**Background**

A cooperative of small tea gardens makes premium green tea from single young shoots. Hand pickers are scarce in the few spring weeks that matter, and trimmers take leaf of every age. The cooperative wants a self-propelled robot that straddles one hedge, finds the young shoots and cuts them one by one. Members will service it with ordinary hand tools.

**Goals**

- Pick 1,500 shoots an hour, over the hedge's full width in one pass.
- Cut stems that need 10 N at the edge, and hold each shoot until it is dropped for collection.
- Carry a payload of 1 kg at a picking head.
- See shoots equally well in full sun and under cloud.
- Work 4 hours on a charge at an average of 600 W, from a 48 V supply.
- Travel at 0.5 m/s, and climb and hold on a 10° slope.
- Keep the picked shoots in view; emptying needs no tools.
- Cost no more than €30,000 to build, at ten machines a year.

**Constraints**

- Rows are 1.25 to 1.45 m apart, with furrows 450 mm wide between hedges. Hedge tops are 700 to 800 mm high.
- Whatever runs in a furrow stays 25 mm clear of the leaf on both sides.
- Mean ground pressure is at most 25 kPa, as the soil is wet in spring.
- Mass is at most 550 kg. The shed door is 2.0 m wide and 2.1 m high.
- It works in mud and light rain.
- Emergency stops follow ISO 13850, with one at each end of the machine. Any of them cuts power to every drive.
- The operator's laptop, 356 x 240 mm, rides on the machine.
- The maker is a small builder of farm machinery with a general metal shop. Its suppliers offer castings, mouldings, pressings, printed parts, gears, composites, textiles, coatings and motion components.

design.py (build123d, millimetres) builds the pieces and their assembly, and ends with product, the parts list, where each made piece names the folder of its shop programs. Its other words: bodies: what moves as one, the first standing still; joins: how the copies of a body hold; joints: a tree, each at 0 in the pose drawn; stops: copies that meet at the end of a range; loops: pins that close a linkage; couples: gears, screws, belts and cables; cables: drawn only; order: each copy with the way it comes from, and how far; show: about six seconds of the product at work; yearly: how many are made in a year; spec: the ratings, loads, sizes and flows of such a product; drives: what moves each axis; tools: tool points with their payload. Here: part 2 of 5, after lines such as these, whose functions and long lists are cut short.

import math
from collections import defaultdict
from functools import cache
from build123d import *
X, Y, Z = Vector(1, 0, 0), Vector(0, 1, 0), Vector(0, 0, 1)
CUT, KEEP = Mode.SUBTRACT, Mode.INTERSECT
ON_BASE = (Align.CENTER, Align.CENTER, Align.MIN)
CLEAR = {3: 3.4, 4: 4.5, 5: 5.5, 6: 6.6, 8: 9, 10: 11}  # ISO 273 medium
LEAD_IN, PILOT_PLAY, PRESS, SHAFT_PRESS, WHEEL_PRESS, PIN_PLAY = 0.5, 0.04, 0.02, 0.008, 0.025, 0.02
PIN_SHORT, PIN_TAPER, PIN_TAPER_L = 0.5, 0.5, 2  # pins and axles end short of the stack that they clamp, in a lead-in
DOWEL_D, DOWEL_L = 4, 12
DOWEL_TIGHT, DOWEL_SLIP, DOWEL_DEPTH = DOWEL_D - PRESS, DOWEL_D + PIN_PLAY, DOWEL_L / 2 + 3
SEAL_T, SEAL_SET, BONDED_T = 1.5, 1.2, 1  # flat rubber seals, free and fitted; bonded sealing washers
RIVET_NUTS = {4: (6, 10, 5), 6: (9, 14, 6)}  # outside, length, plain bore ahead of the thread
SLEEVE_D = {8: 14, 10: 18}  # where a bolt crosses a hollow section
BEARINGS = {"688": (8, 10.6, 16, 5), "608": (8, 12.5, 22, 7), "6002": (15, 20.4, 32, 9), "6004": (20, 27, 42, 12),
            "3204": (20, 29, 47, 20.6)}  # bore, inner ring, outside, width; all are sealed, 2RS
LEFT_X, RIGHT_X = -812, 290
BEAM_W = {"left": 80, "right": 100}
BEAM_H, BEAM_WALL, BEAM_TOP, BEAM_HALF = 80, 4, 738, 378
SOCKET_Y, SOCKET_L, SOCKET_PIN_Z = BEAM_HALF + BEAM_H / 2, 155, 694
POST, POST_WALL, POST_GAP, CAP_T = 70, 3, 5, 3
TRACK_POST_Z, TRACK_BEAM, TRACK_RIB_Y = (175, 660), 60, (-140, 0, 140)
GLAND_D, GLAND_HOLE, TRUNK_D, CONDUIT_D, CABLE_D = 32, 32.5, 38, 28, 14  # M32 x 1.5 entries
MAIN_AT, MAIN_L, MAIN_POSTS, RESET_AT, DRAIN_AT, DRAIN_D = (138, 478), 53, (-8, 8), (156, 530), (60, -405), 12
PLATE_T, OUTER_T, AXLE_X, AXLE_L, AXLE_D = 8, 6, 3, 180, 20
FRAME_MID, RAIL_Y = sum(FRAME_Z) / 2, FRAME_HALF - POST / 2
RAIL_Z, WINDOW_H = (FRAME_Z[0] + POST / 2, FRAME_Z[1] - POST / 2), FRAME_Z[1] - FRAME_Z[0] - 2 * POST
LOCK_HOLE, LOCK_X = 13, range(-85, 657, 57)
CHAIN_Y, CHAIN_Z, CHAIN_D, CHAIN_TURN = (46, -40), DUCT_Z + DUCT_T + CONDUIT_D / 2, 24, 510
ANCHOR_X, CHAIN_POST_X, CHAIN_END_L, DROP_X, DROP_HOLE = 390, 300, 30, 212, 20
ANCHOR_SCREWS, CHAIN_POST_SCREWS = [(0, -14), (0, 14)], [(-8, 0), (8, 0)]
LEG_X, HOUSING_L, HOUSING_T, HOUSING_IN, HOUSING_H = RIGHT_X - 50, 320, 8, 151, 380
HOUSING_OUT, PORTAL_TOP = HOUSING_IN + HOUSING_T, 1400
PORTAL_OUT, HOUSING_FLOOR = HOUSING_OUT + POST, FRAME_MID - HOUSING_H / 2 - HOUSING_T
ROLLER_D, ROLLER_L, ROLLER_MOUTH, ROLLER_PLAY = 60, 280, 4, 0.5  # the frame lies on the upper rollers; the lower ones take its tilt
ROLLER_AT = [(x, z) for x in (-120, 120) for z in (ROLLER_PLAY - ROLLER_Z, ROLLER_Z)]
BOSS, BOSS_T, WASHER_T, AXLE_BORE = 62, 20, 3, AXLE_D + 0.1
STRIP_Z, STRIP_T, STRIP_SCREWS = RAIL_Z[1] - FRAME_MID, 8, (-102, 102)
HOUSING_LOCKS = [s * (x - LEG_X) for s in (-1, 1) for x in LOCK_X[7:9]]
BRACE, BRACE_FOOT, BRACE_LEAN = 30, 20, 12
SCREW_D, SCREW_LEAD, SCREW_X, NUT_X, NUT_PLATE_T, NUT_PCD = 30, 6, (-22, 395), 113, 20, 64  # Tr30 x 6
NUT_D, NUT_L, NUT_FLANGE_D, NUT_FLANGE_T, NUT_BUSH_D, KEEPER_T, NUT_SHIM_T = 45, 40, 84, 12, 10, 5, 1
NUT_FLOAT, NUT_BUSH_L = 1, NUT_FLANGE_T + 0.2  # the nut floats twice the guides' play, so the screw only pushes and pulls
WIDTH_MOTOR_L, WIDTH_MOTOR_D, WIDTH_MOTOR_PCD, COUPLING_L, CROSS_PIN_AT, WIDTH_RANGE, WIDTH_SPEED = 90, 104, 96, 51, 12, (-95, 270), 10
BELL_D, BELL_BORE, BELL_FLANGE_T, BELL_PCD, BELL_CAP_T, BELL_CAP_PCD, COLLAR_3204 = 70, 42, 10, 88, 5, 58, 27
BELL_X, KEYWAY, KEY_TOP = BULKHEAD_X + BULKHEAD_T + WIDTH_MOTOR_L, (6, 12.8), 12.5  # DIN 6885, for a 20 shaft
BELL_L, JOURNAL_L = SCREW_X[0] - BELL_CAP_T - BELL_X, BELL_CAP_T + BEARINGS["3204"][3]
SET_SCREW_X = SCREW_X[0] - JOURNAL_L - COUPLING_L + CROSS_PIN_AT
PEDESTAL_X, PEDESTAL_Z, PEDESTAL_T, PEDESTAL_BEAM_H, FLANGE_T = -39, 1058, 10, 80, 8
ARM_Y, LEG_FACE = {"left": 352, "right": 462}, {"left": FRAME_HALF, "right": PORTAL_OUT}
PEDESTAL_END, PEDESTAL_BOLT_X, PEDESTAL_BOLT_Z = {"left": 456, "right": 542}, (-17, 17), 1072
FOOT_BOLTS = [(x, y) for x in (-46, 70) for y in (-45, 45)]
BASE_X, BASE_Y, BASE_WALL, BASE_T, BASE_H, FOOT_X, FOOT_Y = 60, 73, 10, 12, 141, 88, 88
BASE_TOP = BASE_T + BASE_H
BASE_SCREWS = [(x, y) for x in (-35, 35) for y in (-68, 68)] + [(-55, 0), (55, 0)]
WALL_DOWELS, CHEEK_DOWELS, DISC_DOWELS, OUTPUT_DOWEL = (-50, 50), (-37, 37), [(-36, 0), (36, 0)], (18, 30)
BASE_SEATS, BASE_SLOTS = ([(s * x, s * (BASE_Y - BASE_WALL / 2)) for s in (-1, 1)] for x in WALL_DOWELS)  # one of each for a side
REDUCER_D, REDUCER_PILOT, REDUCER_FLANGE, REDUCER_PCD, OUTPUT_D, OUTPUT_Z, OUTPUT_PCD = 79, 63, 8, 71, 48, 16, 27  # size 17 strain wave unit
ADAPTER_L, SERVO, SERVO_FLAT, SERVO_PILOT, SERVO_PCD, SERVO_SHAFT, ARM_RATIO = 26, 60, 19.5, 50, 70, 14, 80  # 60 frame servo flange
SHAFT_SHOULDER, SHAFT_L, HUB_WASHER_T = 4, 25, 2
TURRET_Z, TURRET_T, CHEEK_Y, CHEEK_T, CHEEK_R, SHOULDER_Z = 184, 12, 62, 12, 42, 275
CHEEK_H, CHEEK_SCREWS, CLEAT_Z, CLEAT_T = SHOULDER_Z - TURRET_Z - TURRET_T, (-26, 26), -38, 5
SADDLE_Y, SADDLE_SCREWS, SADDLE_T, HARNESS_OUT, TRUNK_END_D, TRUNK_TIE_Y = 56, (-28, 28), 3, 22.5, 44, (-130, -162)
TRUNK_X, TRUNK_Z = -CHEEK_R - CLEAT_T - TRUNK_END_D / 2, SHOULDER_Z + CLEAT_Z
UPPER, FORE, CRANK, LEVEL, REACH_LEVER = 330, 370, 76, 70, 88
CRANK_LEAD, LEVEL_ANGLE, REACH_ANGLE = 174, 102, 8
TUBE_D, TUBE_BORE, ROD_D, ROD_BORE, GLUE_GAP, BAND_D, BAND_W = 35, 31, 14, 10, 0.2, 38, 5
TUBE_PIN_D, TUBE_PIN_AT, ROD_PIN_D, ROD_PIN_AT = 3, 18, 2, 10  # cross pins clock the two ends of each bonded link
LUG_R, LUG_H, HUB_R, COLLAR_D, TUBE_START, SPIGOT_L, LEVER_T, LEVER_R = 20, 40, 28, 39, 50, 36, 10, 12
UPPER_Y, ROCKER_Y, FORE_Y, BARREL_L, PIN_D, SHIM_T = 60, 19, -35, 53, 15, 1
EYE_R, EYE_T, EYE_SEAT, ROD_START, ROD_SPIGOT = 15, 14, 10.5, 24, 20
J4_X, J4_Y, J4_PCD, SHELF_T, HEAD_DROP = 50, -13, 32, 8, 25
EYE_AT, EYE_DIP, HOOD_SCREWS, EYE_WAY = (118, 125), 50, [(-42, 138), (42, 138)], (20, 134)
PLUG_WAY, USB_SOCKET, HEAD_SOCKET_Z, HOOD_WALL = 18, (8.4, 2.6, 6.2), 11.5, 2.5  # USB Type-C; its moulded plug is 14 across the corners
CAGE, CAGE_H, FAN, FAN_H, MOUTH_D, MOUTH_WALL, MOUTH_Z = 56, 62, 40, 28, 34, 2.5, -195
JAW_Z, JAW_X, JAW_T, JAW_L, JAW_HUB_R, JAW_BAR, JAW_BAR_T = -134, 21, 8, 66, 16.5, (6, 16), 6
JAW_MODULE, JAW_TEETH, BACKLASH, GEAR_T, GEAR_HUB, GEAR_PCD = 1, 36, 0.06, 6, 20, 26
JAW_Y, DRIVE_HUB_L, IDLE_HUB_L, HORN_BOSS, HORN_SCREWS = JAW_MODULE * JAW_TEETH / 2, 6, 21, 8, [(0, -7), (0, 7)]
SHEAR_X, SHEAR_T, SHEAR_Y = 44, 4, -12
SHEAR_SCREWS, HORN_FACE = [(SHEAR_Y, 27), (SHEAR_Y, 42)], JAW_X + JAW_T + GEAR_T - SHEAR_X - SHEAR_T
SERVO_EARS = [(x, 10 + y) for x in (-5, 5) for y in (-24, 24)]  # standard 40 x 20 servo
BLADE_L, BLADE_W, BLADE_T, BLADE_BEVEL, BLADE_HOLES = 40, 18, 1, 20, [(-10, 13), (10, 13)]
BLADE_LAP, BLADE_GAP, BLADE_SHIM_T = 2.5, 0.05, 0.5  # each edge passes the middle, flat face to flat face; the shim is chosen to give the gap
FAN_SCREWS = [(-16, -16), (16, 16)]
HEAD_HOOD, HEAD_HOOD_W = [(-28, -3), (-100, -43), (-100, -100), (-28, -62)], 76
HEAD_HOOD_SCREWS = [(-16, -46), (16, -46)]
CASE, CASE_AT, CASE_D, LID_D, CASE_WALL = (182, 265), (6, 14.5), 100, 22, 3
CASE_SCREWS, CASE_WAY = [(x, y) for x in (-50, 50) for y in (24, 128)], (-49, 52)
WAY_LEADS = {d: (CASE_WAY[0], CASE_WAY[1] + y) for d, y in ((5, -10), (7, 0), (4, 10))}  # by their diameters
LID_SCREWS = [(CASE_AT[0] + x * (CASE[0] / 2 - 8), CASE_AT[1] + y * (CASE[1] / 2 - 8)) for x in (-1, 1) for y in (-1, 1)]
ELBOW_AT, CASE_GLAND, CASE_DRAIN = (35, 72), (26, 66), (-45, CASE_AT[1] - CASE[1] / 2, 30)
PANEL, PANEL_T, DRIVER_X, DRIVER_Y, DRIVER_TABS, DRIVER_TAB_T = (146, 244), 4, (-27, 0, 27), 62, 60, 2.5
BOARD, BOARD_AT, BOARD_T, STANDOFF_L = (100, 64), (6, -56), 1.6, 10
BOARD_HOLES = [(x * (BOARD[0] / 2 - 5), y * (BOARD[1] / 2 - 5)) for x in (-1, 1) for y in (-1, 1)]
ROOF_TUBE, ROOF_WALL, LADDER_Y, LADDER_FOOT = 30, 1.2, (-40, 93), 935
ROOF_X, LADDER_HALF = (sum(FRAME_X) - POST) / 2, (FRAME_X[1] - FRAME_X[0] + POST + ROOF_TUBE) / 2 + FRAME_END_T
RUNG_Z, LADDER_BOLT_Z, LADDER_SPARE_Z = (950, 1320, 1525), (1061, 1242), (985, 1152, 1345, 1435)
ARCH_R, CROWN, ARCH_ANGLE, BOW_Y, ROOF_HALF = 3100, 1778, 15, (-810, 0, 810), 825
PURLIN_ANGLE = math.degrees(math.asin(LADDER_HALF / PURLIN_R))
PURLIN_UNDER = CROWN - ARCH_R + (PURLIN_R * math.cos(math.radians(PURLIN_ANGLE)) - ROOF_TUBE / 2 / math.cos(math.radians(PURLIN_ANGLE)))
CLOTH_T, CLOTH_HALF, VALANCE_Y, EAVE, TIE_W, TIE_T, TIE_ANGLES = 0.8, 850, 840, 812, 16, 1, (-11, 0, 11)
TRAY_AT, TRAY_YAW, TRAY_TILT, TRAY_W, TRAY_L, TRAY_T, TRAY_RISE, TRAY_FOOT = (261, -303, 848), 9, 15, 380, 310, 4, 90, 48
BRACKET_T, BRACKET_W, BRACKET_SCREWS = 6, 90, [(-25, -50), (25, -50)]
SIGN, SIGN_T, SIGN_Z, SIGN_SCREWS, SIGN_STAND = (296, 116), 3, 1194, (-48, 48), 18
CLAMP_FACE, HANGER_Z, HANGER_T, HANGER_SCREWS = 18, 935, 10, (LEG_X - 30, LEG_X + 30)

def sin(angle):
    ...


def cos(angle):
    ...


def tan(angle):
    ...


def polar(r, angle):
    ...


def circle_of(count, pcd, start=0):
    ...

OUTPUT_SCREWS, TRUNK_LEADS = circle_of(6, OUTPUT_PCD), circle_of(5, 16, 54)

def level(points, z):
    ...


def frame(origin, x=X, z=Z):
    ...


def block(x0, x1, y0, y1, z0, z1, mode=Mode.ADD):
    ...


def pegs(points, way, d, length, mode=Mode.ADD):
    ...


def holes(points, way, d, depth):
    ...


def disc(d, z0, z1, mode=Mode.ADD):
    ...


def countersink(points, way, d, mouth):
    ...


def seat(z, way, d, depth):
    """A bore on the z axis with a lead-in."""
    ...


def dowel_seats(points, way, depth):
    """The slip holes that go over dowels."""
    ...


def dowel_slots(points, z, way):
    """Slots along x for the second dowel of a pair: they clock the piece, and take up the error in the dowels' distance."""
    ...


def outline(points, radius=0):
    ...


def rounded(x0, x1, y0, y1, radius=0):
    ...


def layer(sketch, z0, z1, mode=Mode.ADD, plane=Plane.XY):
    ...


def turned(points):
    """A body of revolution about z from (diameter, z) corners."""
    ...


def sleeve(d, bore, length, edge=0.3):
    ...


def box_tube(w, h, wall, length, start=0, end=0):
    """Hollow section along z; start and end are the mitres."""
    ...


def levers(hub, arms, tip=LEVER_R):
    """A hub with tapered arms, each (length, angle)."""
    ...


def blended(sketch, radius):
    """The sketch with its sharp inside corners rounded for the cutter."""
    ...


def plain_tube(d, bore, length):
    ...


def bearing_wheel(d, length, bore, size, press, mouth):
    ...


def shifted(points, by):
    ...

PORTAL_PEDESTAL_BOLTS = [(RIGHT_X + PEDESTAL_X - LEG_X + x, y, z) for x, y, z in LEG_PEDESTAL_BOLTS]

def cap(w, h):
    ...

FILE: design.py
def make_bearing_bell():  # carries the screw's own bearing and guards the coupling
    _, _, outside, width = BEARINGS["3204"]
    with BuildPart() as part:
        disc(WIDTH_MOTOR_D, 0, BELL_FLANGE_T)
        disc(BELL_D, BELL_FLANGE_T, BELL_L)
        seat(0, Z, BELL_BORE + PILOT_PLAY, BELL_L)
        seat(BELL_L, -Z, outside - PRESS, width)
        holes(level(circle_of(4, BELL_PCD, 45), 0), Z, CLEAR[6], BELL_FLANGE_T)
        holes(level(circle_of(4, BELL_CAP_PCD), BELL_L), -Z, 4, 14)
        holes([(0, 0, SET_SCREW_X - BELL_X)], X, 8, BELL_D / 2)
    return part.part


def make_bell_cap():
    with BuildPart() as part:
        disc(BELL_D, 0, BELL_CAP_T)
        disc(38, 0, BELL_CAP_T, CUT)
        sunk_holes(level(circle_of(4, BELL_CAP_PCD), BELL_CAP_T), -Z, 4, BELL_CAP_T)
    return part.part


def make_coupling():  # pinned to the screw behind its bearing, which takes the thrust; the set screw on the motor's key is tightened last
    with BuildPart() as part:
        turned([(20.03, 0), (36, 0), (38, 1), (38, COUPLING_L - 2), (COLLAR_3204, COUPLING_L - 2), (COLLAR_3204, COUPLING_L), (20.03, COUPLING_L)])
        block(0, KEYWAY[1], -KEYWAY[0] / 2, KEYWAY[0] / 2, 0, COUPLING_L, CUT)
        holes([(0, -19, COUPLING_L - CROSS_PIN_AT)], Y, 6, 38)
        holes([(0, 0, CROSS_PIN_AT)], X, 5, 19)
    return part.part


def make_lead_screw():
    length, end = SCREW_X[1] - SCREW_X[0], -JOURNAL_L - 2 * CROSS_PIN_AT
    with BuildPart() as part:
        turned([(0, end), (19, end), (20, end + LEAD_IN), (20, -BELL_CAP_T), (COLLAR_3204, -BELL_CAP_T), (COLLAR_3204, 0), (SCREW_D, 0), (SCREW_D, length), (0, length)])
        holes([(0, -10, end + CROSS_PIN_AT)], Y, 6, 20)
        holes([(0, 0, length)], -Z, 8, 22)
    return part.part


def make_lead_nut():
    with BuildPart() as part:
        disc(NUT_FLANGE_D, 0, NUT_FLANGE_T)
        disc(NUT_D, -NUT_L, 0)
        disc(SCREW_D + 0.2, -NUT_L, NUT_FLANGE_T, CUT)
        holes(level(circle_of(4, NUT_PCD, 45), 0), Z, NUT_BUSH_D + 2 * NUT_FLOAT, NUT_FLANGE_T)
    return part.part


def make_nut_bush():
    return spacer(NUT_BUSH_D, CLEAR[6], NUT_BUSH_L)


def make_nut_keeper():
    with BuildPart() as part:
        disc(NUT_FLANGE_D, 0, KEEPER_T)
        disc(42, 0, KEEPER_T, CUT)
        holes(level(circle_of(4, NUT_PCD, 45), 0), Z, CLEAR[6], KEEPER_T)
    return part.part


def make_end_washer():
    with BuildPart() as part:
        disc(36, 0, WASHER_T)
        disc(CLEAR[8], 0, WASHER_T, CUT)
    return part.part


# ---------------------------------------------------------------- sliding leg

PORTAL_NUTS = [(LEG_X, SIGN_Z + z) for z in SIGN_SCREWS] + shifted(BRACKET_SCREWS, (LEG_X, TRAY_AT[2]))


def portal_post(*drilled):
    with BuildPart() as part:
        box_tube(BEAM_W["right"], POST, BEAM_WALL, PORTAL_TOP - BEAM_TOP)
        for points, d, depth in drilled:
            holes(points, Y, d, depth)
    return part.part


def make_portal_post_front():
    spare = [(LEG_X, z) for z in (975, 1060)]
    return portal_post(([(x - LEG_X, -POST / 2, z - BEAM_TOP) for x, z in PORTAL_NUTS + spare], RIVET_NUTS[6][0], BEAM_WALL))


def make_portal_post_rear():
    hanger = [(x - LEG_X, POST / 2 - BEAM_WALL, HANGER_Z - BEAM_TOP) for x in HANGER_SCREWS]
    return portal_post((PORTAL_PEDESTAL_BOLTS, SLEEVE_D[8], POST), (hanger, RIVET_NUTS[6][0], BEAM_WALL))


def make_portal_beam():
    with BuildPart() as part:
        box_tube(BEAM_W["right"], BEAM_H, BEAM_WALL, 2 * HOUSING_OUT)
        holes([(-BEAM_W["right"] / 2, 0, 20)], X, 4.5, BEAM_WALL)  # weld vent
    return part.part


def make_portal_cap():
    return cap(BEAM_W["right"], POST)


def make_leg_brace():
    length = (HOUSING_FLOOR - BEAM_TOP) / cos(BRACE_LEAN)
    with BuildPart() as part:
        box_tube(BRACE, BRACE, POST_WALL, length, BRACE_LEAN, BRACE_LEAN)
        holes([(0, -BRACE / 2, length / 2)], Y, 4.5, POST_WALL)  # weld vent
    return part.part


NUT_SCREWS = [(NUT_X - NUT_PLATE_T / 2 - LEG_X, z) for z in (-22, 22)]


def make_housing_side():
    with BuildPart() as part:
        layer(rounded(-HOUSING_L / 2, HOUSING_L / 2, -HOUSING_H / 2, HOUSING_H / 2), 0, HOUSING_T)
        holes([(x, z - FRAME_MID, 0) for x in HOUSING_LOCKS for z in RAIL_Z], Z, LOCK_HOLE, HOUSING_T)
        holes(level(ROLLER_AT, 0), Z, AXLE_BORE, HOUSING_T)
        holes(level(NUT_SCREWS, 0), Z, CLEAR[8], HOUSING_T)
        holes([(x, z, 0) for x in STRIP_SCREWS for z in (-STRIP_Z, STRIP_Z)], Z, CLEAR[4], HOUSING_T)
        holes([(RIGHT_X + PEDESTAL_X + x - LEG_X, PEDESTAL_BOLT_Z - FRAME_MID, 0) for x in PEDESTAL_BOLT_X], Z, 8, HOUSING_T)
    return part.part


def make_housing_lid():
    with BuildPart() as part:
        layer(rounded(-HOUSING_L / 2, HOUSING_L / 2, -HOUSING_OUT, HOUSING_OUT), 0, HOUSING_T)
    return part.part


def make_housing_floor():
    with BuildPart() as part:
        add(make_housing_lid())
        holes([(DROP_X - LEG_X, CHAIN_Y[1], 0)], Z, DROP_HOLE, HOUSING_T)
        holes(level(shifted(CHAIN_POST_SCREWS, (CHAIN_POST_X - LEG_X, CHAIN_Y[1])), 0), Z, CLEAR[4], HOUSING_T)
    return part.part


def make_roller_boss():
    with BuildPart() as part:
        layer(rounded(-BOSS / 2, BOSS / 2, -BOSS / 2, BOSS / 2, 22), 0, BOSS_T)
        seat(BOSS_T, -Z, AXLE_BORE, BOSS_T)
    return part.part


def make_slide_roller():
    return bearing_wheel(ROLLER_D, ROLLER_L, 40, "3204", PRESS, ROLLER_MOUTH)


def tapped_pin(d, length, thread, depth):
    with BuildPart() as part:
        turned([(0, 0), (d - 2 * PIN_TAPER, 0), (d, PIN_TAPER_L), (d, length - PIN_TAPER_L), (d - 2 * PIN_TAPER, length), (0, length)])
        holes([(0, 0, 0)], Z, thread, depth)
        holes([(0, 0, length)], -Z, thread, depth)
    return part.part


def make_slide_axle():
    return tapped_pin(AXLE_D - PIN_PLAY, 2 * (HOUSING_OUT + BOSS_T - PIN_SHORT), 8, 22)


def spacer(d, bore, length):
    with BuildPart() as part:
        sleeve(d, bore, length)
    return part.part


def collared_sleeve(d, bore, length, collar, z0, z1):
    """A sleeve whose collar centres it in the bore round it, until its pin is in."""
    with BuildPart() as part:
        turned([(bore, 0), (d, 0), (d, z0), (collar, z0), (collar, z1), (d, z1), (d, length), (bore, length)])
    return part.part


def make_roller_spacer():
    length = HOUSING_IN - ROLLER_L / 2 + ROLLER_MOUTH - 1
    return collared_sleeve(COLLAR_3204, AXLE_D + 1, length, BEARINGS["3204"][2] - 0.6, 1, ROLLER_MOUTH)


def make_wear_strip():
    with BuildPart() as part:
        layer(rounded(10 - HOUSING_L / 2, HOUSING_L / 2 - 10, -18, 18, 3), 0, STRIP_T)
        holes([(x, 0, 0) for x in HOUSING_LOCKS], Z, LOCK_HOLE, STRIP_T)
        holes([(x, 0, 0) for x in STRIP_SCREWS], Z, 4, STRIP_T)
    return part.part


def make_nut_plate():  # it enters the housing with room to spare, and is shimmed to the walls
    half = HOUSING_IN - NUT_SHIM_T
    with BuildPart() as part:
        layer(rounded(-half, half, -40, 40), 0, NUT_PLATE_T)
        disc(NUT_D + 2 * NUT_FLOAT, 0, NUT_PLATE_T, CUT)
        holes(level(circle_of(4, NUT_PCD, 45), 0), Z, 6, NUT_PLATE_T)
        for side in (-1, 1):
            holes([(side * half, z, NUT_PLATE_T / 2) for _, z in NUT_SCREWS], X * -side, 8, 22)
    return part.part


def make_nut_shim():
    with BuildPart() as part:
        layer(rounded(-NUT_PLATE_T, NUT_PLATE_T / 2, -36, 36, 2), 0, NUT_SHIM_T)
        holes([(0, z, 0) for _, z in NUT_SCREWS], Z, CLEAR[8], NUT_SHIM_T)
    return part.part


# ---------------------------------------------------------------- pedestals

def make_pedestal_post():
    with BuildPart() as part:
        box_tube(POST, POST, POST_WALL, PEDESTAL_Z - PEDESTAL_T - PEDESTAL_BEAM_H - TRACK_POST_Z[1])
        holes([(-POST / 2, 0, z - TRACK_POST_Z[1]) for z in (SOCKET_PIN_Z, SOCKET_PIN_Z + 90, SOCKET_PIN_Z + 180)], X, CLEAR[8], POST)
    return part.part


def pedestal_beam(side):
    with BuildPart() as part:
        box_tube(POST, PEDESTAL_BEAM_H, POST_WALL, PEDESTAL_END[side] - LEG_FACE[side] - FLANGE_T)
        holes([(0, PEDESTAL_BEAM_H / 2, 40)], -Y, 6.6, POST_WALL)  # weld vent
        holes([(-POST / 2, 15, SOCKET_Y - LEG_FACE[side] - FLANGE_T)], X, CLEAR[8], POST)
    return part.part


def make_pedestal_beam_left():
    return pedestal_beam("left")


def make_pedestal_beam_right():
    return pedestal_beam("right")


def make_pedestal_cap():
    return cap(POST, PEDESTAL_BEAM_H)


def make_pedestal_flange():
    with BuildPart() as part:
        layer(rounded(-POST / 2 - 4, POST / 2 + 4, PEDESTAL_Z - 98, PEDESTAL_BOLT_Z + 16, 4), 0, FLANGE_T)
        holes([(x, PEDESTAL_BOLT_Z, 0) for x in PEDESTAL_BOLT_X], Z, CLEAR[8], FLANGE_T)
    return part.part


def make_pedestal_plate():
    with BuildPart() as part:
        layer(rounded(1 - BASE_X, FOOT_X + 2, -FOOT_Y - 2, FOOT_Y + 2, 3), 0, PEDESTAL_T)
        holes(level(FOOT_BOLTS, 0), Z, CLEAR[8], PEDESTAL_T)
    return part.part


def make_gusset():
    with BuildPart() as part:
        layer(outline([(0, 0), (0, -72), (8, -72), (52, -8), (52, 0)]), 0, OUTER_T)
    return part.part


# ---------------------------------------------------------------- arm base and drives

def sunk_holes(points, way, size, t):
    holes(points, way, CLEAR[size], t)
    countersink(points, way, CLEAR[size], round(2.24 * size + 0.2, 1))  # ISO 10642 heads


def make_base_plate():
    with BuildPart() as part:
        layer(rounded(-BASE_X, FOOT_X, -FOOT_Y, FOOT_Y, 3), 0, BASE_T)
        holes(level(FOOT_BOLTS, 0), Z, 8, BASE_T)
        sunk_holes(level(BASE_SCREWS, 0), Z, 4, BASE_T)
        dowel_seats(level(BASE_SEATS[:1], BASE_T), -Z, BASE_T)  # the top has set the sides to each other, so one hole locates the plate
        dowel_slots(BASE_SEATS[1:] + BASE_SLOTS, BASE_T, -Z)
    return part.part


def base_edge_holes(xs, d=4, depth=13):
    holes([(x, BASE_T, BASE_WALL / 2) for x in xs], Y, d, depth)
    holes([(x, BASE_TOP, BASE_WALL / 2) for x in xs], -Y, d, depth)


def make_base_side():
    middle = BASE_T + BASE_H / 2
    with BuildPart() as part:
        layer(rounded(-BASE_X, BASE_X, BASE_T, BASE_TOP), 0, BASE_WALL)
        for low, high in ((BASE_T + 17, middle - 5), (middle + 5, BASE_TOP - 17)):
            layer(rounded(-42, 42, low, high, 5), 0, BASE_WALL, CUT)
        base_edge_holes((-35, 35))
        base_edge_holes(WALL_DOWELS, DOWEL_TIGHT, DOWEL_DEPTH)
    return part.part


def cable_way(inset=0):
    with BuildSketch() as sketch:
        with Locations(CASE_WAY):
            SlotOverall(36 - 2 * inset, 14 - 2 * inset, rotation=90)
    return sketch.sketch


def make_grommet():  # slit, so that it closes round leads whose plugs have passed the slot
    outside, inside = -BASE_WALL - SEAL_SET, CASE_WALL + PANEL_T
    with BuildPart() as part:
        layer(cable_way(-2), outside - 1.5, outside)
        layer(cable_way(), outside, inside)
        layer(cable_way(-2), inside, inside + 1.5)
        for d, at in WAY_LEADS.items():
            holes([(*at, outside - 1.5)], Z, d, inside - outside + 3)
    return part.part


def make_case_gasket():  # seals the box to the base, round the slot and the screws
    with BuildPart() as part:
        layer(rounded(BASE_WALL - BASE_Y, BASE_Y - BASE_WALL, BASE_T, BASE_TOP - 10, 4), 0, SEAL_T)
        holes(level(CASE_SCREWS, 0), Z, CLEAR[5], SEAL_T)
        layer(cable_way(), 0, SEAL_T, CUT)
        layer(rounded(-32, 32, BASE_T + 14, BASE_TOP - 24, 6), 0, SEAL_T, CUT)
    return part.part


def base_wall(points, d, window):
    with BuildPart() as part:
        layer(rounded(BASE_WALL - BASE_Y, BASE_Y - BASE_WALL, BASE_T, BASE_TOP), 0, BASE_WALL)
        holes(level(points, 0), Z, d, BASE_WALL)
        layer(window, 0, BASE_WALL, CUT)
        base_edge_holes((0,))
    return part.part


def make_base_back():
    return base_wall(CASE_SCREWS, 5, cable_way())


def make_base_front():
    return base_wall(HOOD_SCREWS, 4.5, Pos(EYE_WAY) * Circle(PLUG_WAY / 2))


def make_base_top():
    with BuildPart() as part:
        layer(rounded(-BASE_X, BASE_X, -BASE_Y, BASE_Y, 2), 0, BASE_T)
        seat(0, Z, REDUCER_PILOT + PILOT_PLAY, BASE_T)
        holes(level(circle_of(4, REDUCER_PCD), 0), Z, 4, BASE_T)
        sunk_holes(level(BASE_SCREWS, BASE_T), -Z, 4, BASE_T)
        dowel_seats(level(BASE_SEATS, 0), Z, BASE_T)
        dowel_slots(BASE_SLOTS, 0, Z)
    return part.part


def make_reducer():
    with BuildPart() as part:
        disc(REDUCER_PILOT, -20, 13)
        disc(REDUCER_D, -REDUCER_FLANGE, 0)
        disc(OUTPUT_D + 0.2, -20, 13, CUT)
        holes(level(circle_of(4, REDUCER_PCD), 0), -Z, CLEAR[4], REDUCER_FLANGE)
    return part.part


def make_flexspline():
    with BuildPart() as part:
        disc(OUTPUT_D, -19, OUTPUT_Z)
        seat(-19, Z, 45, 19)
        holes([(*polar(*OUTPUT_DOWEL), OUTPUT_Z)], -Z, DOWEL_TIGHT, DOWEL_L / 2)
        holes(level(OUTPUT_SCREWS, OUTPUT_Z), -Z, 5, 11)
    return part.part


def make_wave_generator():  # z from the motor's face
    with BuildPart() as part:
        turned([(0, 16), (44.8, 16), (44.8, 23.5), (43.8, 24), (0, 24)])
        disc(26, SHAFT_SHOULDER, SHAFT_L + PIN_SHORT)
        seat(SHAFT_SHOULDER, Z, SERVO_SHAFT + PIN_PLAY, SHAFT_L)
        block(0, 9.3, -2.5, 2.5, 0, SHAFT_L + PIN_SHORT, CUT)
    return part.part


def make_hub_washer():  # clamps the wave generator against the shaft's shoulder
    return plain_tube(22, CLEAR[5], HUB_WASHER_T)


def make_motor_adapter():
    with BuildPart() as part:
        sleeve(REDUCER_D, SERVO_PILOT + PILOT_PLAY, ADAPTER_L, LEAD_IN)
        seat(ADAPTER_L, -Z, REDUCER_PILOT + PILOT_PLAY, 12.5)
        countersink([(0, 0, 0)], Z, SERVO_PILOT + PILOT_PLAY, SERVO_PILOT + PILOT_PLAY + 2 * LEAD_IN)
        holes(level(circle_of(4, REDUCER_PCD), 0), Z, CLEAR[4], ADAPTER_L)
        holes(level(circle_of(4, SERVO_PCD, 45), 0), Z, 4, 12)
    return part.part


def servo_motor(length):
    h = SERVO / 2
    with BuildPart() as part:
        layer(rounded(-h, h, -h, h, 4), 24 - length, 0)
        for x in (-1, 1):
            for y in (-1, 1):
                block(x * SERVO_FLAT, x * h, y * SERVO_FLAT, y * h, 24 - length, -8, CUT)
        layer(outline([(x * a, y * b) for x, y, order in ((1, 1, 1), (-1, 1, -1), (-1, -1, 1), (1, -1, -1)) for a, b in ((h - 1, 10), (10, h - 1))[::order]], 6), -length, 24 - length)
        block(-h - 11, -h, -10, 10, 28 - length, 48 - length)  # power and brake plug
        block(-h - 9, -h + 2, -8, 8, 3 - length, 20 - length)  # encoder plug
        disc(SERVO_PILOT, 0, 3)
        disc(17.2, -20, 3, CUT)
        disc(34, -length, 1 - length, CUT)  # the recess in the encoder's cover
        holes(level(circle_of(4, SERVO_PCD, 45), 0), -Z, CLEAR[4], 8)
    return part.part


def make_base_motor():
    return servo_motor(105)


def make_shoulder_motor():
    return servo_motor(120)


def make_motor_shaft():
    with BuildPart() as part:
        turned([(0, -19.8), (17, -19.8), (17, SHAFT_SHOULDER), (SERVO_SHAFT, SHAFT_SHOULDER), (SERVO_SHAFT, SHAFT_L - LEAD_IN), (SERVO_SHAFT - 2 * LEAD_IN, SHAFT_L), (0, SHAFT_L)])
        block(4, 9, -2.5, 2.5, 6, 22)  # DIN 6885 key, 5 x 5
        holes([(0, 0, SHAFT_L)], -Z, 5, 12)
    return part.part


def make_turret_disc():
    t = TURRET_Z - BASE_TOP - OUTPUT_Z + 2
    with BuildPart() as part:
        turned([(17, 0), (103, 0), (104, 0.5), (104, t - 6), (92, t), (17, t)])
        seat(0, Z, OUTPUT_D + PILOT_PLAY, 2)
        holes(level(OUTPUT_SCREWS, 0), Z, CLEAR[5], t)
        dowel_seats([(*polar(*OUTPUT_DOWEL), 2)], Z, t)
        dowel_seats(level(DISC_DOWELS[:1], t), -Z, t)
        dowel_slots(DISC_DOWELS[1:], t, -Z)
    return part.part


TURRET_SEATS, TURRET_SLOTS = ([(s * x, s * (CHEEK_Y + CHEEK_T / 2)) for s in (-1, 1)] for x in CHEEK_DOWELS)  # one of each for a cheek
CHEEK_FOOT = [(x, -CHEEK_H, CHEEK_T / 2) for x in CHEEK_DOWELS]


def make_turret_plate():
    edge = CHEEK_Y + CHEEK_T
    with BuildPart() as part:
        layer(rounded(-CHEEK_R - 3, CHEEK_R + 3, -edge - 3, edge + 3, 4), 0, TURRET_T)
        holes(level(OUTPUT_SCREWS, 0), Z, CLEAR[5], TURRET_T)
        holes(level(DISC_DOWELS, 0), Z, DOWEL_TIGHT, TURRET_T)
        dowel_seats(level(TURRET_SEATS, TURRET_T), -Z, TURRET_T)
        dowel_slots(TURRET_SLOTS, TURRET_T, -Z)
        sunk_holes([(x, y * (CHEEK_Y + CHEEK_T / 2), 0) for x in CHEEK_SCREWS for y in (-1, 1)], Z, 6, TURRET_T)
    return part.part


def cheek(horn):
    with BuildSketch() as sketch:
        add(levers(CHEEK_R, horn, 14))
        add(rounded(-CHEEK_R, CHEEK_R, -CHEEK_H, 0))
    with BuildPart() as part:
        layer(sketch.sketch, 0, CHEEK_T)
        seat(0 if horn else CHEEK_T, Z if horn else -Z, REDUCER_PILOT + PILOT_PLAY, CHEEK_T)
        holes(level(circle_of(4, REDUCER_PCD), 0), Z, 4, CHEEK_T)
        holes([(x, -CHEEK_H, CHEEK_T / 2) for x in CHEEK_SCREWS], Y, 6, 19)
        holes(CHEEK_FOOT, Y, DOWEL_TIGHT, DOWEL_DEPTH)
        holes([(-CHEEK_R, CLEAT_Z, CHEEK_T / 2)], X, 5, 12)
        for arm in horn:
            holes([(*polar(*arm), 0)], Z, CLEAR[8], CHEEK_T)
    return part.part


def make_front_cheek():
    return cheek([])


def make_rear_cheek():
    return cheek([(LEVEL, LEVEL_ANGLE)])


def make_conduit_cleat():
    edge, ear = CHEEK_Y + CHEEK_T, SADDLE_SCREWS[1] + 7
    half = [(edge + 3, ear), (SADDLE_Y - 8, ear), (SADDLE_Y - 8, 18), (-edge - 3, 18)]
    with BuildPart() as part:
        layer(outline(half + [(x, -y) for x, y in half[::-1]], 4), 0, CLEAT_T)
        sunk_holes([(s * (edge - CHEEK_T / 2), 0, CLEAT_T) for s in (-1, 1)], -Z, 5, CLEAT_T)
        holes([(SADDLE_Y, y, 0) for y in SADDLE_SCREWS], Z, 5, CLEAT_T)
    return part.part


def make_conduit_saddle():
    r, rise = TRUNK_D / 2, TRUNK_END_D / 2
    with BuildSketch() as band:
        add(rounded(SADDLE_SCREWS[0] - 6, SADDLE_SCREWS[1] + 6, 0, SADDLE_T))
        for size, mode in ((r + SADDLE_T, Mode.ADD), (r, CUT)):
            add(rounded(-size, size, 0, rise), mode=mode)
            add(Pos(0, rise) * Circle(size, mode=Mode.PRIVATE), mode=mode)
        add(rounded(-r - SADDLE_T, r + SADDLE_T, -1, 0), mode=CUT)
    with BuildPart() as part:
        layer(band.sketch, -6, 6, plane=Plane.YZ)
        holes([(0, y, 0) for y in SADDLE_SCREWS], Z, CLEAR[5], SADDLE_T)
    return part.part


def make_trunk_end():  # latches on the conduit and seals round its leads; the saddle lies in its groove and presses its collars on the cleat
    with BuildPart() as part:
        turned([(0, -10), (TRUNK_END_D, -10), (TRUNK_END_D, -6.2), (TRUNK_D, -6.2), (TRUNK_D, 6.2), (TRUNK_END_D, 6.2), (TRUNK_END_D, 36), (TRUNK_D + 0.4, 36), (TRUNK_D + 0.4, 10), (0, 10)])
        for at, d in zip(TRUNK_LEADS, (7, 7, 5, 5, 7)):
            holes([(*at, -10)], Z, d + 0.2, 20)
    return part.part


def make_conduit_tie():  # round the trunk conduit and the front motor
    trunk, r, h = Vector(TRUNK_X, CLEAT_Z), TRUNK_D / 2, SERVO / 2
    corners = [(SERVO_FLAT, -h), (h, -SERVO_FLAT), (h, SERVO_FLAT), (SERVO_FLAT, h), (-SERVO_FLAT, h)]

    def touch(corner, side):
        ray = Vector(corner) - trunk
        return trunk + polar(r, math.degrees(math.atan2(ray.Y, ray.X) + side * math.acos(r / ray.length)))

    with BuildSketch() as band:
        Polygon(touch(corners[0], -1), *corners, touch(corners[-1], 1), align=None)
        with Locations(trunk):
            Circle(r)
        inside = band.sketch
        offset(amount=TIE_T)
        add(inside, mode=CUT)
    with BuildPart() as part:
        layer(band.sketch, -2.4, 2.4)
    return part.part


def make_harness_tie():
    outside, inside = (levers(TUBE_D / 2 + grow, [(HARNESS_OUT, 90)], 8.5 + grow) for grow in (TIE_T, 0))
    with BuildPart() as part:
        layer(outside, -2.4, 2.4)
        layer(inside, -2.4, 2.4, CUT)
    return part.part


def make_level_post():
    length = CHEEK_Y - ROCKER_Y + LEVER_T
    with BuildPart() as part:
        sleeve(18, 0, length, LEAD_IN)
        holes([(0, 0, 0)], Z, 8, 19)
        holes([(0, 0, length)], -Z, 5, 14)
    return part.part


# ---------------------------------------------------------------- links

def spigot(start, z, bore, length, pin_d, pin_at):
    """The plug along x that a carbon tube is bonded and pinned on."""
    d = bore - GLUE_GAP
    pegs([(start, 0, z)], X, d, length - LEAD_IN)
    with Locations(Plane(origin=(start + length - LEAD_IN, 0, z), z_dir=X)):
        Cone(d / 2, d / 2 - LEAD_IN, LEAD_IN, align=ON_BASE)
    holes([(start + pin_at, -bore / 2, z)], Y, pin_d, bore)


def tube_lug(hub):
    """A barrel about z with a collar and a spigot along x, for a bonded carbon tube."""
    with BuildSketch() as sketch:
        Circle(hub)
        add(rounded(0, hub + 4, -LUG_R, LUG_R))
    layer(blended(sketch.sketch, 9) if hub > LUG_R else sketch.sketch, 0, LUG_H)
    pegs([(hub + 4, 0, LUG_H / 2)], X, COLLAR_D, TUBE_START - hub - 4)
    spigot(TUBE_START, LUG_H / 2, TUBE_BORE, SPIGOT_L, TUBE_PIN_D, TUBE_PIN_AT)
    holes([(TUBE_START + SPIGOT_L, 0, LUG_H / 2)], -X, 24, SPIGOT_L + 4)


def bearing_barrel(length):
    _, _, outside, width = BEARINGS["6002"]
    disc(outside - 4, 0, length, CUT)
    seat(0, Z, outside - PRESS, width)
    seat(length, -Z, outside - PRESS, width)


def make_shoulder_lug():
    with BuildPart() as part:
        tube_lug(HUB_R)
        seat(0, Z, OUTPUT_D + PILOT_PLAY, 2)
        disc(42, 14, LUG_H, CUT)
        holes(level(OUTPUT_SCREWS, 0), Z, CLEAR[5], 14)
        dowel_seats([(*polar(*OUTPUT_DOWEL), 2)], Z, 12)
    return part.part


def make_pin_lug():
    with BuildPart() as part:
        tube_lug(LUG_R)
        seat(LUG_H, -Z, PIN_D, LUG_H)
    return part.part


def make_forearm_lug():
    with BuildSketch() as lever:
        add(levers(LUG_R, [(CRANK, CRANK_LEAD)]))
    with BuildPart() as part:
        tube_lug(LUG_R)
        layer(lever.sketch, 0, LEVER_T)
        bearing_barrel(LUG_H)
        holes([(*polar(CRANK, CRANK_LEAD), 0)], Z, 5, LEVER_T)
    return part.part


def make_crank():
    length = CHEEK_Y + FORE_Y - 2
    with BuildPart() as part:
        layer(levers(HUB_R, [(CRANK, 0)]), 0, LEVER_T)
        disc(2 * HUB_R, 0, length)
        seat(length, -Z, OUTPUT_D + PILOT_PLAY, 2)
        disc(42, 0, length - 14, CUT)
        holes(level(OUTPUT_SCREWS, 0), Z, CLEAR[5], length)
        dowel_seats([(*polar(OUTPUT_DOWEL[0], -OUTPUT_DOWEL[1]), length - 2)], -Z, 12)
        holes([(CRANK, 0, 0)], Z, 5, LEVER_T)
    return part.part


def make_rocker():
    arms = [(LEVEL, LEVEL_ANGLE), (REACH_LEVER, REACH_ANGLE)]
    with BuildPart() as part:
        layer(blended(levers(LUG_R, arms), 12), 0, LEVER_T)
        disc(2 * LUG_R, 0, BARREL_L)
        bearing_barrel(BARREL_L)
        holes([(*polar(*arm), 0) for arm in arms], Z, 5, LEVER_T)
    return part.part

def make_wrist_block():
    nose, axis = J4_X + 22, ROCKER_Y - J4_Y
    with BuildSketch() as shelf:
        Circle(LUG_R)
        add(outline([(0, -LUG_R), (nose, -LUG_R), (nose, SHELF_T - LUG_R), (LUG_R, SHELF_T - LUG_R), (LUG_R, 0), (0, 0)]))
    with BuildSketch() as lever:
        add(levers(LUG_R, [(REACH_LEVER, REACH_ANGLE)]))
        add(outline([(0, -LUG_R), (nose, -LUG_R), (REACH_LEVER * cos(REACH_ANGLE) + LEVER_R * cos(-40), REACH_LEVER * sin(REACH_ANGLE) + LEVER_R * sin(-40)), (0, 0)]))
    with BuildPart() as part:
        layer(blended(shelf.sketch, 8.5), 0, BARREL_L)
        layer(lever.sketch, 0, LEVER_T)
        bearing_barrel(BARREL_L)
        holes([(*polar(REACH_LEVER, REACH_ANGLE), 0)], Z, 5, LEVER_T)
        holes([(J4_X, -LUG_R, axis)], Y, 20.5, SHELF_T)
        holes([(J4_X + x, -LUG_R, axis + z) for x, z in circle_of(4, J4_PCD, 45)], Y, CLEAR[3], SHELF_T)
    return part.part


def make_rod_eye():
    outside = BEARINGS["608"][2]
    with BuildSketch() as sketch:
        Circle(EYE_R)
        add(rounded(0, ROD_START, -EYE_T / 2, EYE_T / 2))
    with BuildPart() as part:
        layer(blended(sketch.sketch, 6), 0, EYE_T)
        spigot(ROD_START, EYE_T / 2, ROD_BORE, ROD_SPIGOT, ROD_PIN_D, ROD_PIN_AT)
        disc(outside - 3, 0, EYE_T, CUT)
        seat(EYE_T, -Z, outside - PRESS, BEARINGS["608"][3] + EYE_T - EYE_SEAT)  # the shoulder lies toward the lever, so the eye is captive
    return part.part


def make_pivot_bush():
    bore, _, _, width = BEARINGS["608"]
    shoulder = EYE_SEAT - width
    with BuildPart() as part:
        turned([(5.2, -1), (11.5, -1), (11.5, shoulder), (bore + SHAFT_PRESS, shoulder), (bore + SHAFT_PRESS, EYE_SEAT - 0.5), (bore - 0.6, EYE_SEAT - 0.2), (5.2, EYE_SEAT - 0.2)])
    return part.part


def pinned_tube(d, bore, length, pin_d, pin_at):
    with BuildPart() as part:
        add(plain_tube(d, bore, length))
        holes([(-d / 2, 0, z) for z in (pin_at, length - pin_at)], X, pin_d, d)
    return part.part


def make_tube_band():
    return plain_tube(BAND_D, TUBE_D + GLUE_GAP, BAND_W)


def make_upper_tube():
    return pinned_tube(TUBE_D, TUBE_BORE, UPPER - 2 * TUBE_START, TUBE_PIN_D, TUBE_PIN_AT)


def make_forearm_tube():
    return pinned_tube(TUBE_D, TUBE_BORE, FORE - 2 * TUBE_START, TUBE_PIN_D, TUBE_PIN_AT)


def make_upper_rod():
    return pinned_tube(ROD_D, ROD_BORE, UPPER - 2 * ROD_START, ROD_PIN_D, ROD_PIN_AT)


def make_forearm_rod():
    return pinned_tube(ROD_D, ROD_BORE, FORE - 2 * ROD_START, ROD_PIN_D, ROD_PIN_AT)


def make_elbow_pin():
    return tapped_pin(PIN_D - PIN_PLAY, UPPER_Y - FORE_Y + LUG_H + SHIM_T - PIN_SHORT, 6, 16)


def make_wrist_pin():
    return tapped_pin(PIN_D - PIN_PLAY, ROCKER_Y - FORE_Y + LUG_H + SHIM_T - PIN_SHORT, 6, 16)


def barrel_sleeve(barrel):
    _, _, outside, width = BEARINGS["6002"]
    length = barrel - 2 * width
    return collared_sleeve(20, PIN_D + 1, length, outside - 4.6, 2, length - 2)


def make_long_sleeve():
    return barrel_sleeve(BARREL_L)


def make_short_sleeve():
    return barrel_sleeve(LUG_H)


def make_shim():
    return plain_tube(21, PIN_D + 0.1, SHIM_T)


def make_pin_cap():
    with BuildPart() as part:
        disc(36, 0, WASHER_T)
        disc(CLEAR[6], 0, WASHER_T, CUT)
    return part.part


# ---------------------------------------------------------------- head and cameras

def make_head_actuator():
    with BuildPart() as part:
        turned([(12.2, -3), (20, -3), (20, 0), (41, 0), (41, 46), (44, 46), (44, 52), (40, 52), (40, 60), (0, 60), (0, 12), (12.2, 12)])
        holes(level(circle_of(4, J4_PCD, 45), 0), Z, 3, 7)
    return part.part


HEAD_TOP = LUG_R - SHELF_T - HEAD_DROP
HUB_SCREW_Z = -11


def make_head_actuator_shaft():
    with BuildPart() as part:
        disc(12, HEAD_TOP - 18, 11.8)
        holes([(-6, 0, HEAD_TOP + HUB_SCREW_Z)], X, 4, 12)
    return part.part


def cross_brace(x0, x1, y0, y1, w):
    with BuildSketch() as sketch:
        for a, b in (((x0, y0), (x1, y1)), ((x0, y1), (x1, y0))):
            with Locations(((x0 + x1) / 2, (y0 + y1) / 2)):
                Rectangle(math.dist(a, b), w, rotation=math.degrees(math.atan2(b[1] - a[1], b[0] - a[0])))
    return sketch.sketch


def make_head_body():
    h, inner = CAGE / 2, FAN / 2 + 1
    with BuildPart() as part:
        layer(rounded(-h, h, -h, h, 3), -CAGE_H, 0)
        block(-h, h, -inner, inner, 4 - CAGE_H, -7, CUT)
        block(-inner, inner, 4 - h, h, 4 - CAGE_H, -7, CUT)
        for x in (-h, h - 4):
            layer(cross_brace(-inner - 2, inner + 2, 2 - CAGE_H, -4, 4), x, x + 4, plane=Plane.YZ)
        disc(24, -18, 0)
        block(0, 12, -5, 5, -18, 0)
        disc(12.2, -18, 0, CUT)
        holes([(12, 0, HUB_SCREW_Z)], -X, CLEAR[4], 8)
        disc(MOUTH_D + 2 * MOUTH_WALL, MOUTH_Z, -CAGE_H)
        block(8, SHEAR_X, SHEAR_Y - 5, SHEAR_Y + 5, JAW_Z + 21, JAW_Z + 48)
        disc(MOUTH_D, MOUTH_Z, -CAGE_H, CUT)
        for y in range(-12, 13, 4):  # leaf screen under the fan
            half = math.sqrt((MOUTH_D / 2 - 1) ** 2 - (abs(y) + 1.3) ** 2)
            block(-half, half, y - 1.3, y + 1.3, -CAGE_H, 4 - CAGE_H, CUT)
        holes(level(FAN_SCREWS, -CAGE_H), Z, CLEAR[3], 4)
        holes([(SHEAR_X, y, JAW_Z + z) for y, z in SHEAR_SCREWS], -X, 2.3, 12)
        holes([(x, -h, z) for x, z in HEAD_HOOD_SCREWS], Y, 3.2, 4)
    return part.part


def make_suction_fan():
    with BuildPart() as part:
        layer(rounded(-FAN / 2, FAN / 2, -FAN / 2, FAN / 2, 3), 0, FAN_H)
        disc(FAN - 3, 0, FAN_H, CUT)
        disc(30, FAN_H - 2, FAN_H)  # the guard's ring
        disc(27, FAN_H - 2, FAN_H, CUT)
        disc(20, 4, FAN_H)
        layer(cross_brace(-14, 14, -14, 14, 2.5), FAN_H - 4, FAN_H)
        holes([(x, y, 0) for x in (-16, 16) for y in (-16, 16)], Z, 3.5, FAN_H)  # 32 mm pitch of a 40 mm fan
    return part.part


def gear_outline():
    """Involute teeth, each flank as one arc, with a tooth on the x axis."""
    base, root, tip = JAW_Y * cos(20), JAW_Y - 1.25 * JAW_MODULE, JAW_Y + JAW_MODULE

    def flank(r, middle, side):
        roll = math.acos(min(base / r, 1))
        return polar(r, middle + side * math.degrees((math.pi * JAW_MODULE - BACKLASH) / (4 * JAW_Y) + tan(20) - math.radians(20) - math.tan(roll) + roll))

    with BuildSketch() as sketch:
        with BuildLine():
            for k in range(JAW_TEETH):
                middle, following = 360 * k / JAW_TEETH, 360 * (k + 1) / JAW_TEETH
                for side in (-1, 1):
                    ThreePointArc(*[flank(r, middle, side) for r in (root, JAW_Y, tip)])
                ThreePointArc(flank(tip, middle, -1), polar(tip, middle), flank(tip, middle, 1))
                Line(flank(root, middle, 1), flank(root, following, -1))
        make_face()
    return sketch.sketch


GEAR_TURN, GEAR_SCREWS = {1: 0, -1: 180 + 180 / JAW_TEETH}, circle_of(3, GEAR_PCD)


def jaw_gear(z0, z1):
    """The teeth, on a hub that pilots the jaw."""
    layer(gear_outline(), 0, GEAR_T)
    turned([(0, z0), (GEAR_HUB - PIN_PLAY - 0.6, z0), (GEAR_HUB - PIN_PLAY, z0 + 0.3), (GEAR_HUB - PIN_PLAY, z1), (0, z1)])
    holes(level(GEAR_SCREWS, 0), Z, CLEAR[3], GEAR_T)


def make_drive_gear():
    with BuildPart() as part:
        jaw_gear(-DRIVE_HUB_L, GEAR_T)
        disc(HORN_BOSS + PIN_PLAY, -DRIVE_HUB_L, GEAR_T, CUT)
        holes(level(HORN_SCREWS, GEAR_T), -Z, CLEAR[3], DRIVE_HUB_L + GEAR_T)
    return part.part


def make_idle_gear():
    _, _, outside, width = BEARINGS["688"]
    with BuildPart() as part:
        jaw_gear(-JAW_T, IDLE_HUB_L - JAW_T)
        disc(outside - 2, -JAW_T, IDLE_HUB_L, CUT)
        seat(-JAW_T, Z, outside - PRESS / 2, width)
        seat(IDLE_HUB_L - JAW_T, -Z, outside - PRESS / 2, width)
    return part.part


def make_gear_sleeve():
    return spacer(10.5, 8.2, IDLE_HUB_L - 2 * BEARINGS["688"][3])


def jaw(side):
    """A jaw on its pivot: x across the head, y up, z along the pivot; side is where it stands."""
    foot = JAW_L if side > 0 else JAW_L + BLADE_GAP + BLADE_T + BLADE_SHIM_T
    low, high = sorted(side * (y - JAW_Y) for y in JAW_BAR)
    with BuildSketch() as arm_:
        Circle(JAW_HUB_R)
        add(outline([(-JAW_HUB_R, 0), (low, -foot), (low, -foot - JAW_BAR_T), (high, -foot - JAW_BAR_T), (high, -foot), (JAW_HUB_R, 0)]))
    with BuildPart() as part:
        layer(arm_.sketch, 0, JAW_T)
        block(low, high, -foot - JAW_BAR_T, -foot, -JAW_X - BLADE_L / 2, 0)
        seat(JAW_T, -Z, GEAR_HUB, JAW_T)
        holes(level(circle_of(3, GEAR_PCD, GEAR_TURN[side]), 0), Z, 3, JAW_T)
        holes([(side * (y - BLADE_LAP - JAW_Y), -foot, x - JAW_X) for x, y in BLADE_HOLES], -Y, 3, JAW_BAR_T)
    return part.part


def make_drive_jaw():
    return jaw(1)


def make_idle_jaw():
    return jaw(-1)


def make_jaw_pivot():  # its short end pilots in the shear plate
    d, face = BEARINGS["688"][0] - PIN_PLAY / 2, SHEAR_X - JAW_X
    end = face + SHEAR_T - PIN_SHORT
    with BuildPart() as part:
        turned([(0, PIN_SHORT), (d - 0.6, PIN_SHORT), (d, PIN_SHORT + 0.3), (d, IDLE_HUB_L), (10.5, IDLE_HUB_L), (10.5, IDLE_HUB_L + 0.5), (15, IDLE_HUB_L + 0.5),
                (15, face), (d, face), (d, end - 0.3), (d - 0.6, end), (0, end)])
        holes([(0, 0, PIN_SHORT)], Z, 5, 10)
        holes([(0, 0, end)], -Z, 5, 10)
    return part.part


def make_blade():
    with BuildPart() as part:
        layer(outline([(0, 0), (BLADE_W, 0), (BLADE_W, BLADE_T), (BLADE_T / tan(BLADE_BEVEL), BLADE_T)]), -BLADE_L / 2, BLADE_L / 2, plane=Plane.YZ)
        holes(level(BLADE_HOLES, 0), Z, CLEAR[3], BLADE_T)
    return part.part


def make_blade_shim():
    with BuildPart() as part:
        layer(rounded(-BLADE_L / 2, BLADE_L / 2, JAW_BAR[0] + BLADE_LAP, BLADE_W, 1), 0, BLADE_SHIM_T)
        holes(level(BLADE_HOLES, 0), Z, CLEAR[3], BLADE_SHIM_T)
    return part.part


def make_shear_plate():
    with BuildPart() as part:
        layer(rounded(-JAW_Y - 12, JAW_Y + 16, -21, 49, 4), 0, SHEAR_T)
        block(JAW_Y - 10.3, JAW_Y + 10.3, -10.3, 30.3, 0, SHEAR_T, CUT)
        holes(level(shifted(SERVO_EARS, (JAW_Y, 0)), 0), Z, 3, SHEAR_T)
        holes(level(SHEAR_SCREWS, 0), Z, CLEAR[3], SHEAR_T)
        holes([(-JAW_Y, 0, 0)], Z, BEARINGS["688"][0], SHEAR_T)
    return part.part


def make_shear_servo():  # standard servo, 40 x 20 with holes at 48 x 10
    with BuildPart() as part:
        layer(rounded(-10, 10, -10, 30, 1.5), -7, 29)
        block(-9, 9, -17, 37, 0, 2.5)
        holes(level(SERVO_EARS, 0), Z, CLEAR[3], 2.5)
        disc(6.04, -7, -1, CUT)
    return part.part


def make_servo_horn():
    with BuildPart() as part:
        disc(HORN_BOSS, HORN_FACE - 3, HORN_FACE)
        disc(19, HORN_FACE, HORN_FACE + 4)
        disc(6, HORN_FACE + 4, -1.1)
        holes(level(HORN_SCREWS, HORN_FACE), Z, 3, 4)
    return part.part


def hood_roof():
    """The middle of the head camera's seat, outside the hood's roof, with z toward the mouth."""
    a, b = Vector(0, *HEAD_HOOD[0]), Vector(0, *HEAD_HOOD[1])
    return Plane(origin=a + (b - a) * 0.58, x_dir=X, z_dir=X.cross(b - a))


def make_head_hood():
    h, wall = HEAD_HOOD_W / 2, HOOD_WALL
    (back, top), (front, brow), (_, chin), (_, foot) = HEAD_HOOD
    sag = wall / abs(hood_roof().z_dir.Z)
    slope = (top - brow) / (back - front)
    room = [(back - wall, top - sag - slope * wall), (front + wall, brow - sag + slope * wall), (front + wall, chin - 10), (back - wall, chin - 10)]
    panels = [[(back - 6, top - 13), (front + 9, brow - 5), (back - 6, foot + 5)], [(front + 5, brow - 11), (front + 5, chin + 9), (back - 15, foot - 2)]]
    with BuildPart() as part:
        layer(outline(HEAD_HOOD), -h, h, plane=Plane.YZ)
        layer(outline(room), wall + 1 - h, h - wall - 1, CUT, Plane.YZ)
        for points in panels:
            for x in (-h, h - 1.5):
                layer(outline(points), x, x + 1.5, CUT, Plane.YZ)
        layer(cross_brace(3 - h, h - 3, chin + 4, brow - 4, 3), -front, 1.5 - front, plane=Plane.XZ)
        pegs([(x, back, z) for x, z in HEAD_HOOD_SCREWS], -Y, 8, 10)
        holes([(x, back, z) for x, z in HEAD_HOOD_SCREWS], -Y, 2.3, 10)
        holes([hood_roof().from_local_coords((x, 0, 0)) for x in (-10, 10)], hood_roof().z_dir, CLEAR[3], wall)
        holes([hood_roof().from_local_coords((h, 0, wall + HEAD_SOCKET_Z))], -X, PLUG_WAY, wall + 1)
    return part.part


def depth_camera(w, h, depth, tapped, lenses, socket_):
    with BuildPart() as part:
        layer(rounded(-w / 2, w / 2, -h / 2, h / 2, 8), 0, depth)
        holes([(x, 0, 0) for x in (-tapped, tapped)], Z, 3, 6)
        holes([(x, 0, depth) for x in lenses], -Z, 9, 1)
        with Locations(socket_):
            Box(*USB_SOCKET, align=ON_BASE, mode=CUT)
    return part.part


def make_head_camera():
    return depth_camera(42, 42, 23, 10, (-9, 9), frame((21, 0, HEAD_SOCKET_Z), Y, -X))


def make_base_camera():
    return depth_camera(90, 25, 25, 22.5, (-32, -17, 12, 32), Location())


def base_eye():
    """The base camera's back, with z along its view."""
    look = Vector(cos(EYE_DIP), 0, -sin(EYE_DIP))
    return Plane(origin=Vector(EYE_AT[0], 0, EYE_AT[1]) - look * 13, x_dir=Y, z_dir=look)


def make_camera_hood():
    eye = base_eye()
    neck = outline([(BASE_X, 126), (100, 124), (112, 148), (BASE_X, 150)])
    with BuildPart() as part:
        layer(rounded(-54, 54, -17, 17, 2), -4, 28, plane=eye)
        layer(rounded(-54, 54, 13, 17), 28, 40, plane=eye)  # visor
        for y in (-54, 32):
            layer(neck, y, y + 22, plane=Plane.XZ)
        layer(rounded(-50, 50, -13, 13), 0, 40, CUT, eye)
        holes([eye.from_local_coords((x, 0, -4)) for x in (-22.5, 22.5)], eye.z_dir, CLEAR[3], 4)
        holes([eye.from_local_coords((0, 0, -4))], eye.z_dir, 12, 4)
        holes([(BASE_X, y, z) for y, z in HOOD_SCREWS], X, 3.4, 13)
    return part.part


# ---------------------------------------------------------------- junction box

def case_outline(inset):
    return rounded(CASE_AT[0] - CASE[0] / 2 + inset, CASE_AT[0] + CASE[0] / 2 - inset, CASE_AT[1] - CASE[1] / 2 + inset, CASE_AT[1] + CASE[1] / 2 - inset, 8 - inset)


CASE_ENTRIES = [((CASE_AT[0] + CASE[0] / 2, *ELBOW_AT), X), ((CASE_AT[0] - CASE[0] / 2, *ELBOW_AT), -X), ((CASE_GLAND[0], CASE_AT[1] - CASE[1] / 2, CASE_GLAND[1]), -Y)]


def make_junction_box():
    with BuildPart() as part:
        layer(case_outline(0), 0, CASE_D)
        layer(case_outline(CASE_WALL), CASE_WALL, CASE_D, CUT)
        pegs(level(LID_SCREWS, 1), Z, 13, CASE_D - 1)
        holes(level(LID_SCREWS, CASE_D), -Z, 4, 12)
        holes(level(CASE_SCREWS, 0), Z, CLEAR[5], CASE_WALL)
        layer(cable_way(), 0, CASE_WALL, CUT)
        for at, out in CASE_ENTRIES:
            holes([at], -out, GLAND_HOLE, CASE_WALL)
        holes([CASE_DRAIN], Y, DRAIN_D + 0.5, CASE_WALL)
    return part.part


def make_junction_lid():
    with BuildPart() as part:
        layer(case_outline(0), 0, LID_D)
        fillet(part.edges().group_by(Axis.Z)[-1], 2.5)
        chamfer(part.edges().group_by(Axis.Z)[0], 0.6)
        layer(case_outline(CASE_WALL), 0, LID_D - CASE_WALL, CUT)
        pegs(level(LID_SCREWS, 0), Z, 13, LID_D - 2.5)
        holes(level(LID_SCREWS, 0), Z, CLEAR[4], LID_D)
        holes(level(LID_SCREWS, LID_D), -Z, 8, 6)
    return part.part


def make_mounting_panel():
    with BuildPart() as part:
        layer(rounded(CASE_AT[0] - PANEL[0] / 2, CASE_AT[0] + PANEL[0] / 2, CASE_AT[1] - PANEL[1] / 2, CASE_AT[1] + PANEL[1] / 2, 4), 0, PANEL_T)
        holes(level(CASE_SCREWS, 0), Z, CLEAR[5], PANEL_T)
        layer(cable_way(), 0, PANEL_T, CUT)
        holes([(x, DRIVER_Y + y, 0) for x in DRIVER_X for y in (-DRIVER_TABS, DRIVER_TABS)], Z, 3, PANEL_T)
        holes(level(shifted(BOARD_HOLES, BOARD_AT), 0), Z, 4.2, PANEL_T)
    return part.part


def make_servo_driver():
    with BuildPart() as part:
        block(-12.5, 12.5, -DRIVER_TABS - 5, DRIVER_TABS + 5, 0, DRIVER_TAB_T)
        block(-12.5, 12.5, 8 - DRIVER_TABS, DRIVER_TABS - 8, DRIVER_TAB_T, 68)
        for y in (-34, 0, 34):  # supply, motor and encoder plugs
            block(-6, 6, y - 13, y + 13, 68, 78)
        holes([(0, y, 0) for y in (-DRIVER_TABS, DRIVER_TABS)], Z, CLEAR[3], DRIVER_TAB_T)
    return part.part


def make_head_board():
    with BuildPart() as part:
        layer(rounded(-BOARD[0] / 2, BOARD[0] / 2, -BOARD[1] / 2, BOARD[1] / 2), 0, BOARD_T)
        holes(level(BOARD_HOLES, 0), Z, 3.2, BOARD_T)
    return part.part


# ---------------------------------------------------------------- roof

UPRIGHT_BOLTS = [(-ROOF_TUBE / 2, 0, z - LADDER_FOOT) for z in LADDER_BOLT_Z]


def make_roof_upright():
    with BuildPart() as part:
        box_tube(ROOF_TUBE, ROOF_TUBE, ROOF_WALL, PURLIN_UNDER - LADDER_FOOT, end=-PURLIN_ANGLE)
        holes(UPRIGHT_BOLTS, X, SLEEVE_D[8], ROOF_TUBE)
        holes([(-ROOF_TUBE / 2, 0, z - LADDER_FOOT) for z in LADDER_SPARE_Z], X, CLEAR[8], ROOF_TUBE)
    return part.part


def roof_tube(length, start=0, end=0):
    with BuildPart() as part:
        box_tube(ROOF_TUBE, ROOF_TUBE, ROOF_WALL, length, start, end)
        holes([(-ROOF_TUBE / 2, 0, length / 2)], X, 3.4, ROOF_WALL)  # weld vent
    return part.part


def make_roof_rung():
    return roof_tube(LADDER_Y[1] - LADDER_Y[0] - ROOF_TUBE)


def make_roof_tie():
    return roof_tube(2 * LADDER_HALF - ROOF_TUBE)


def make_purlin():
    return roof_tube(2 * ROOF_HALF)
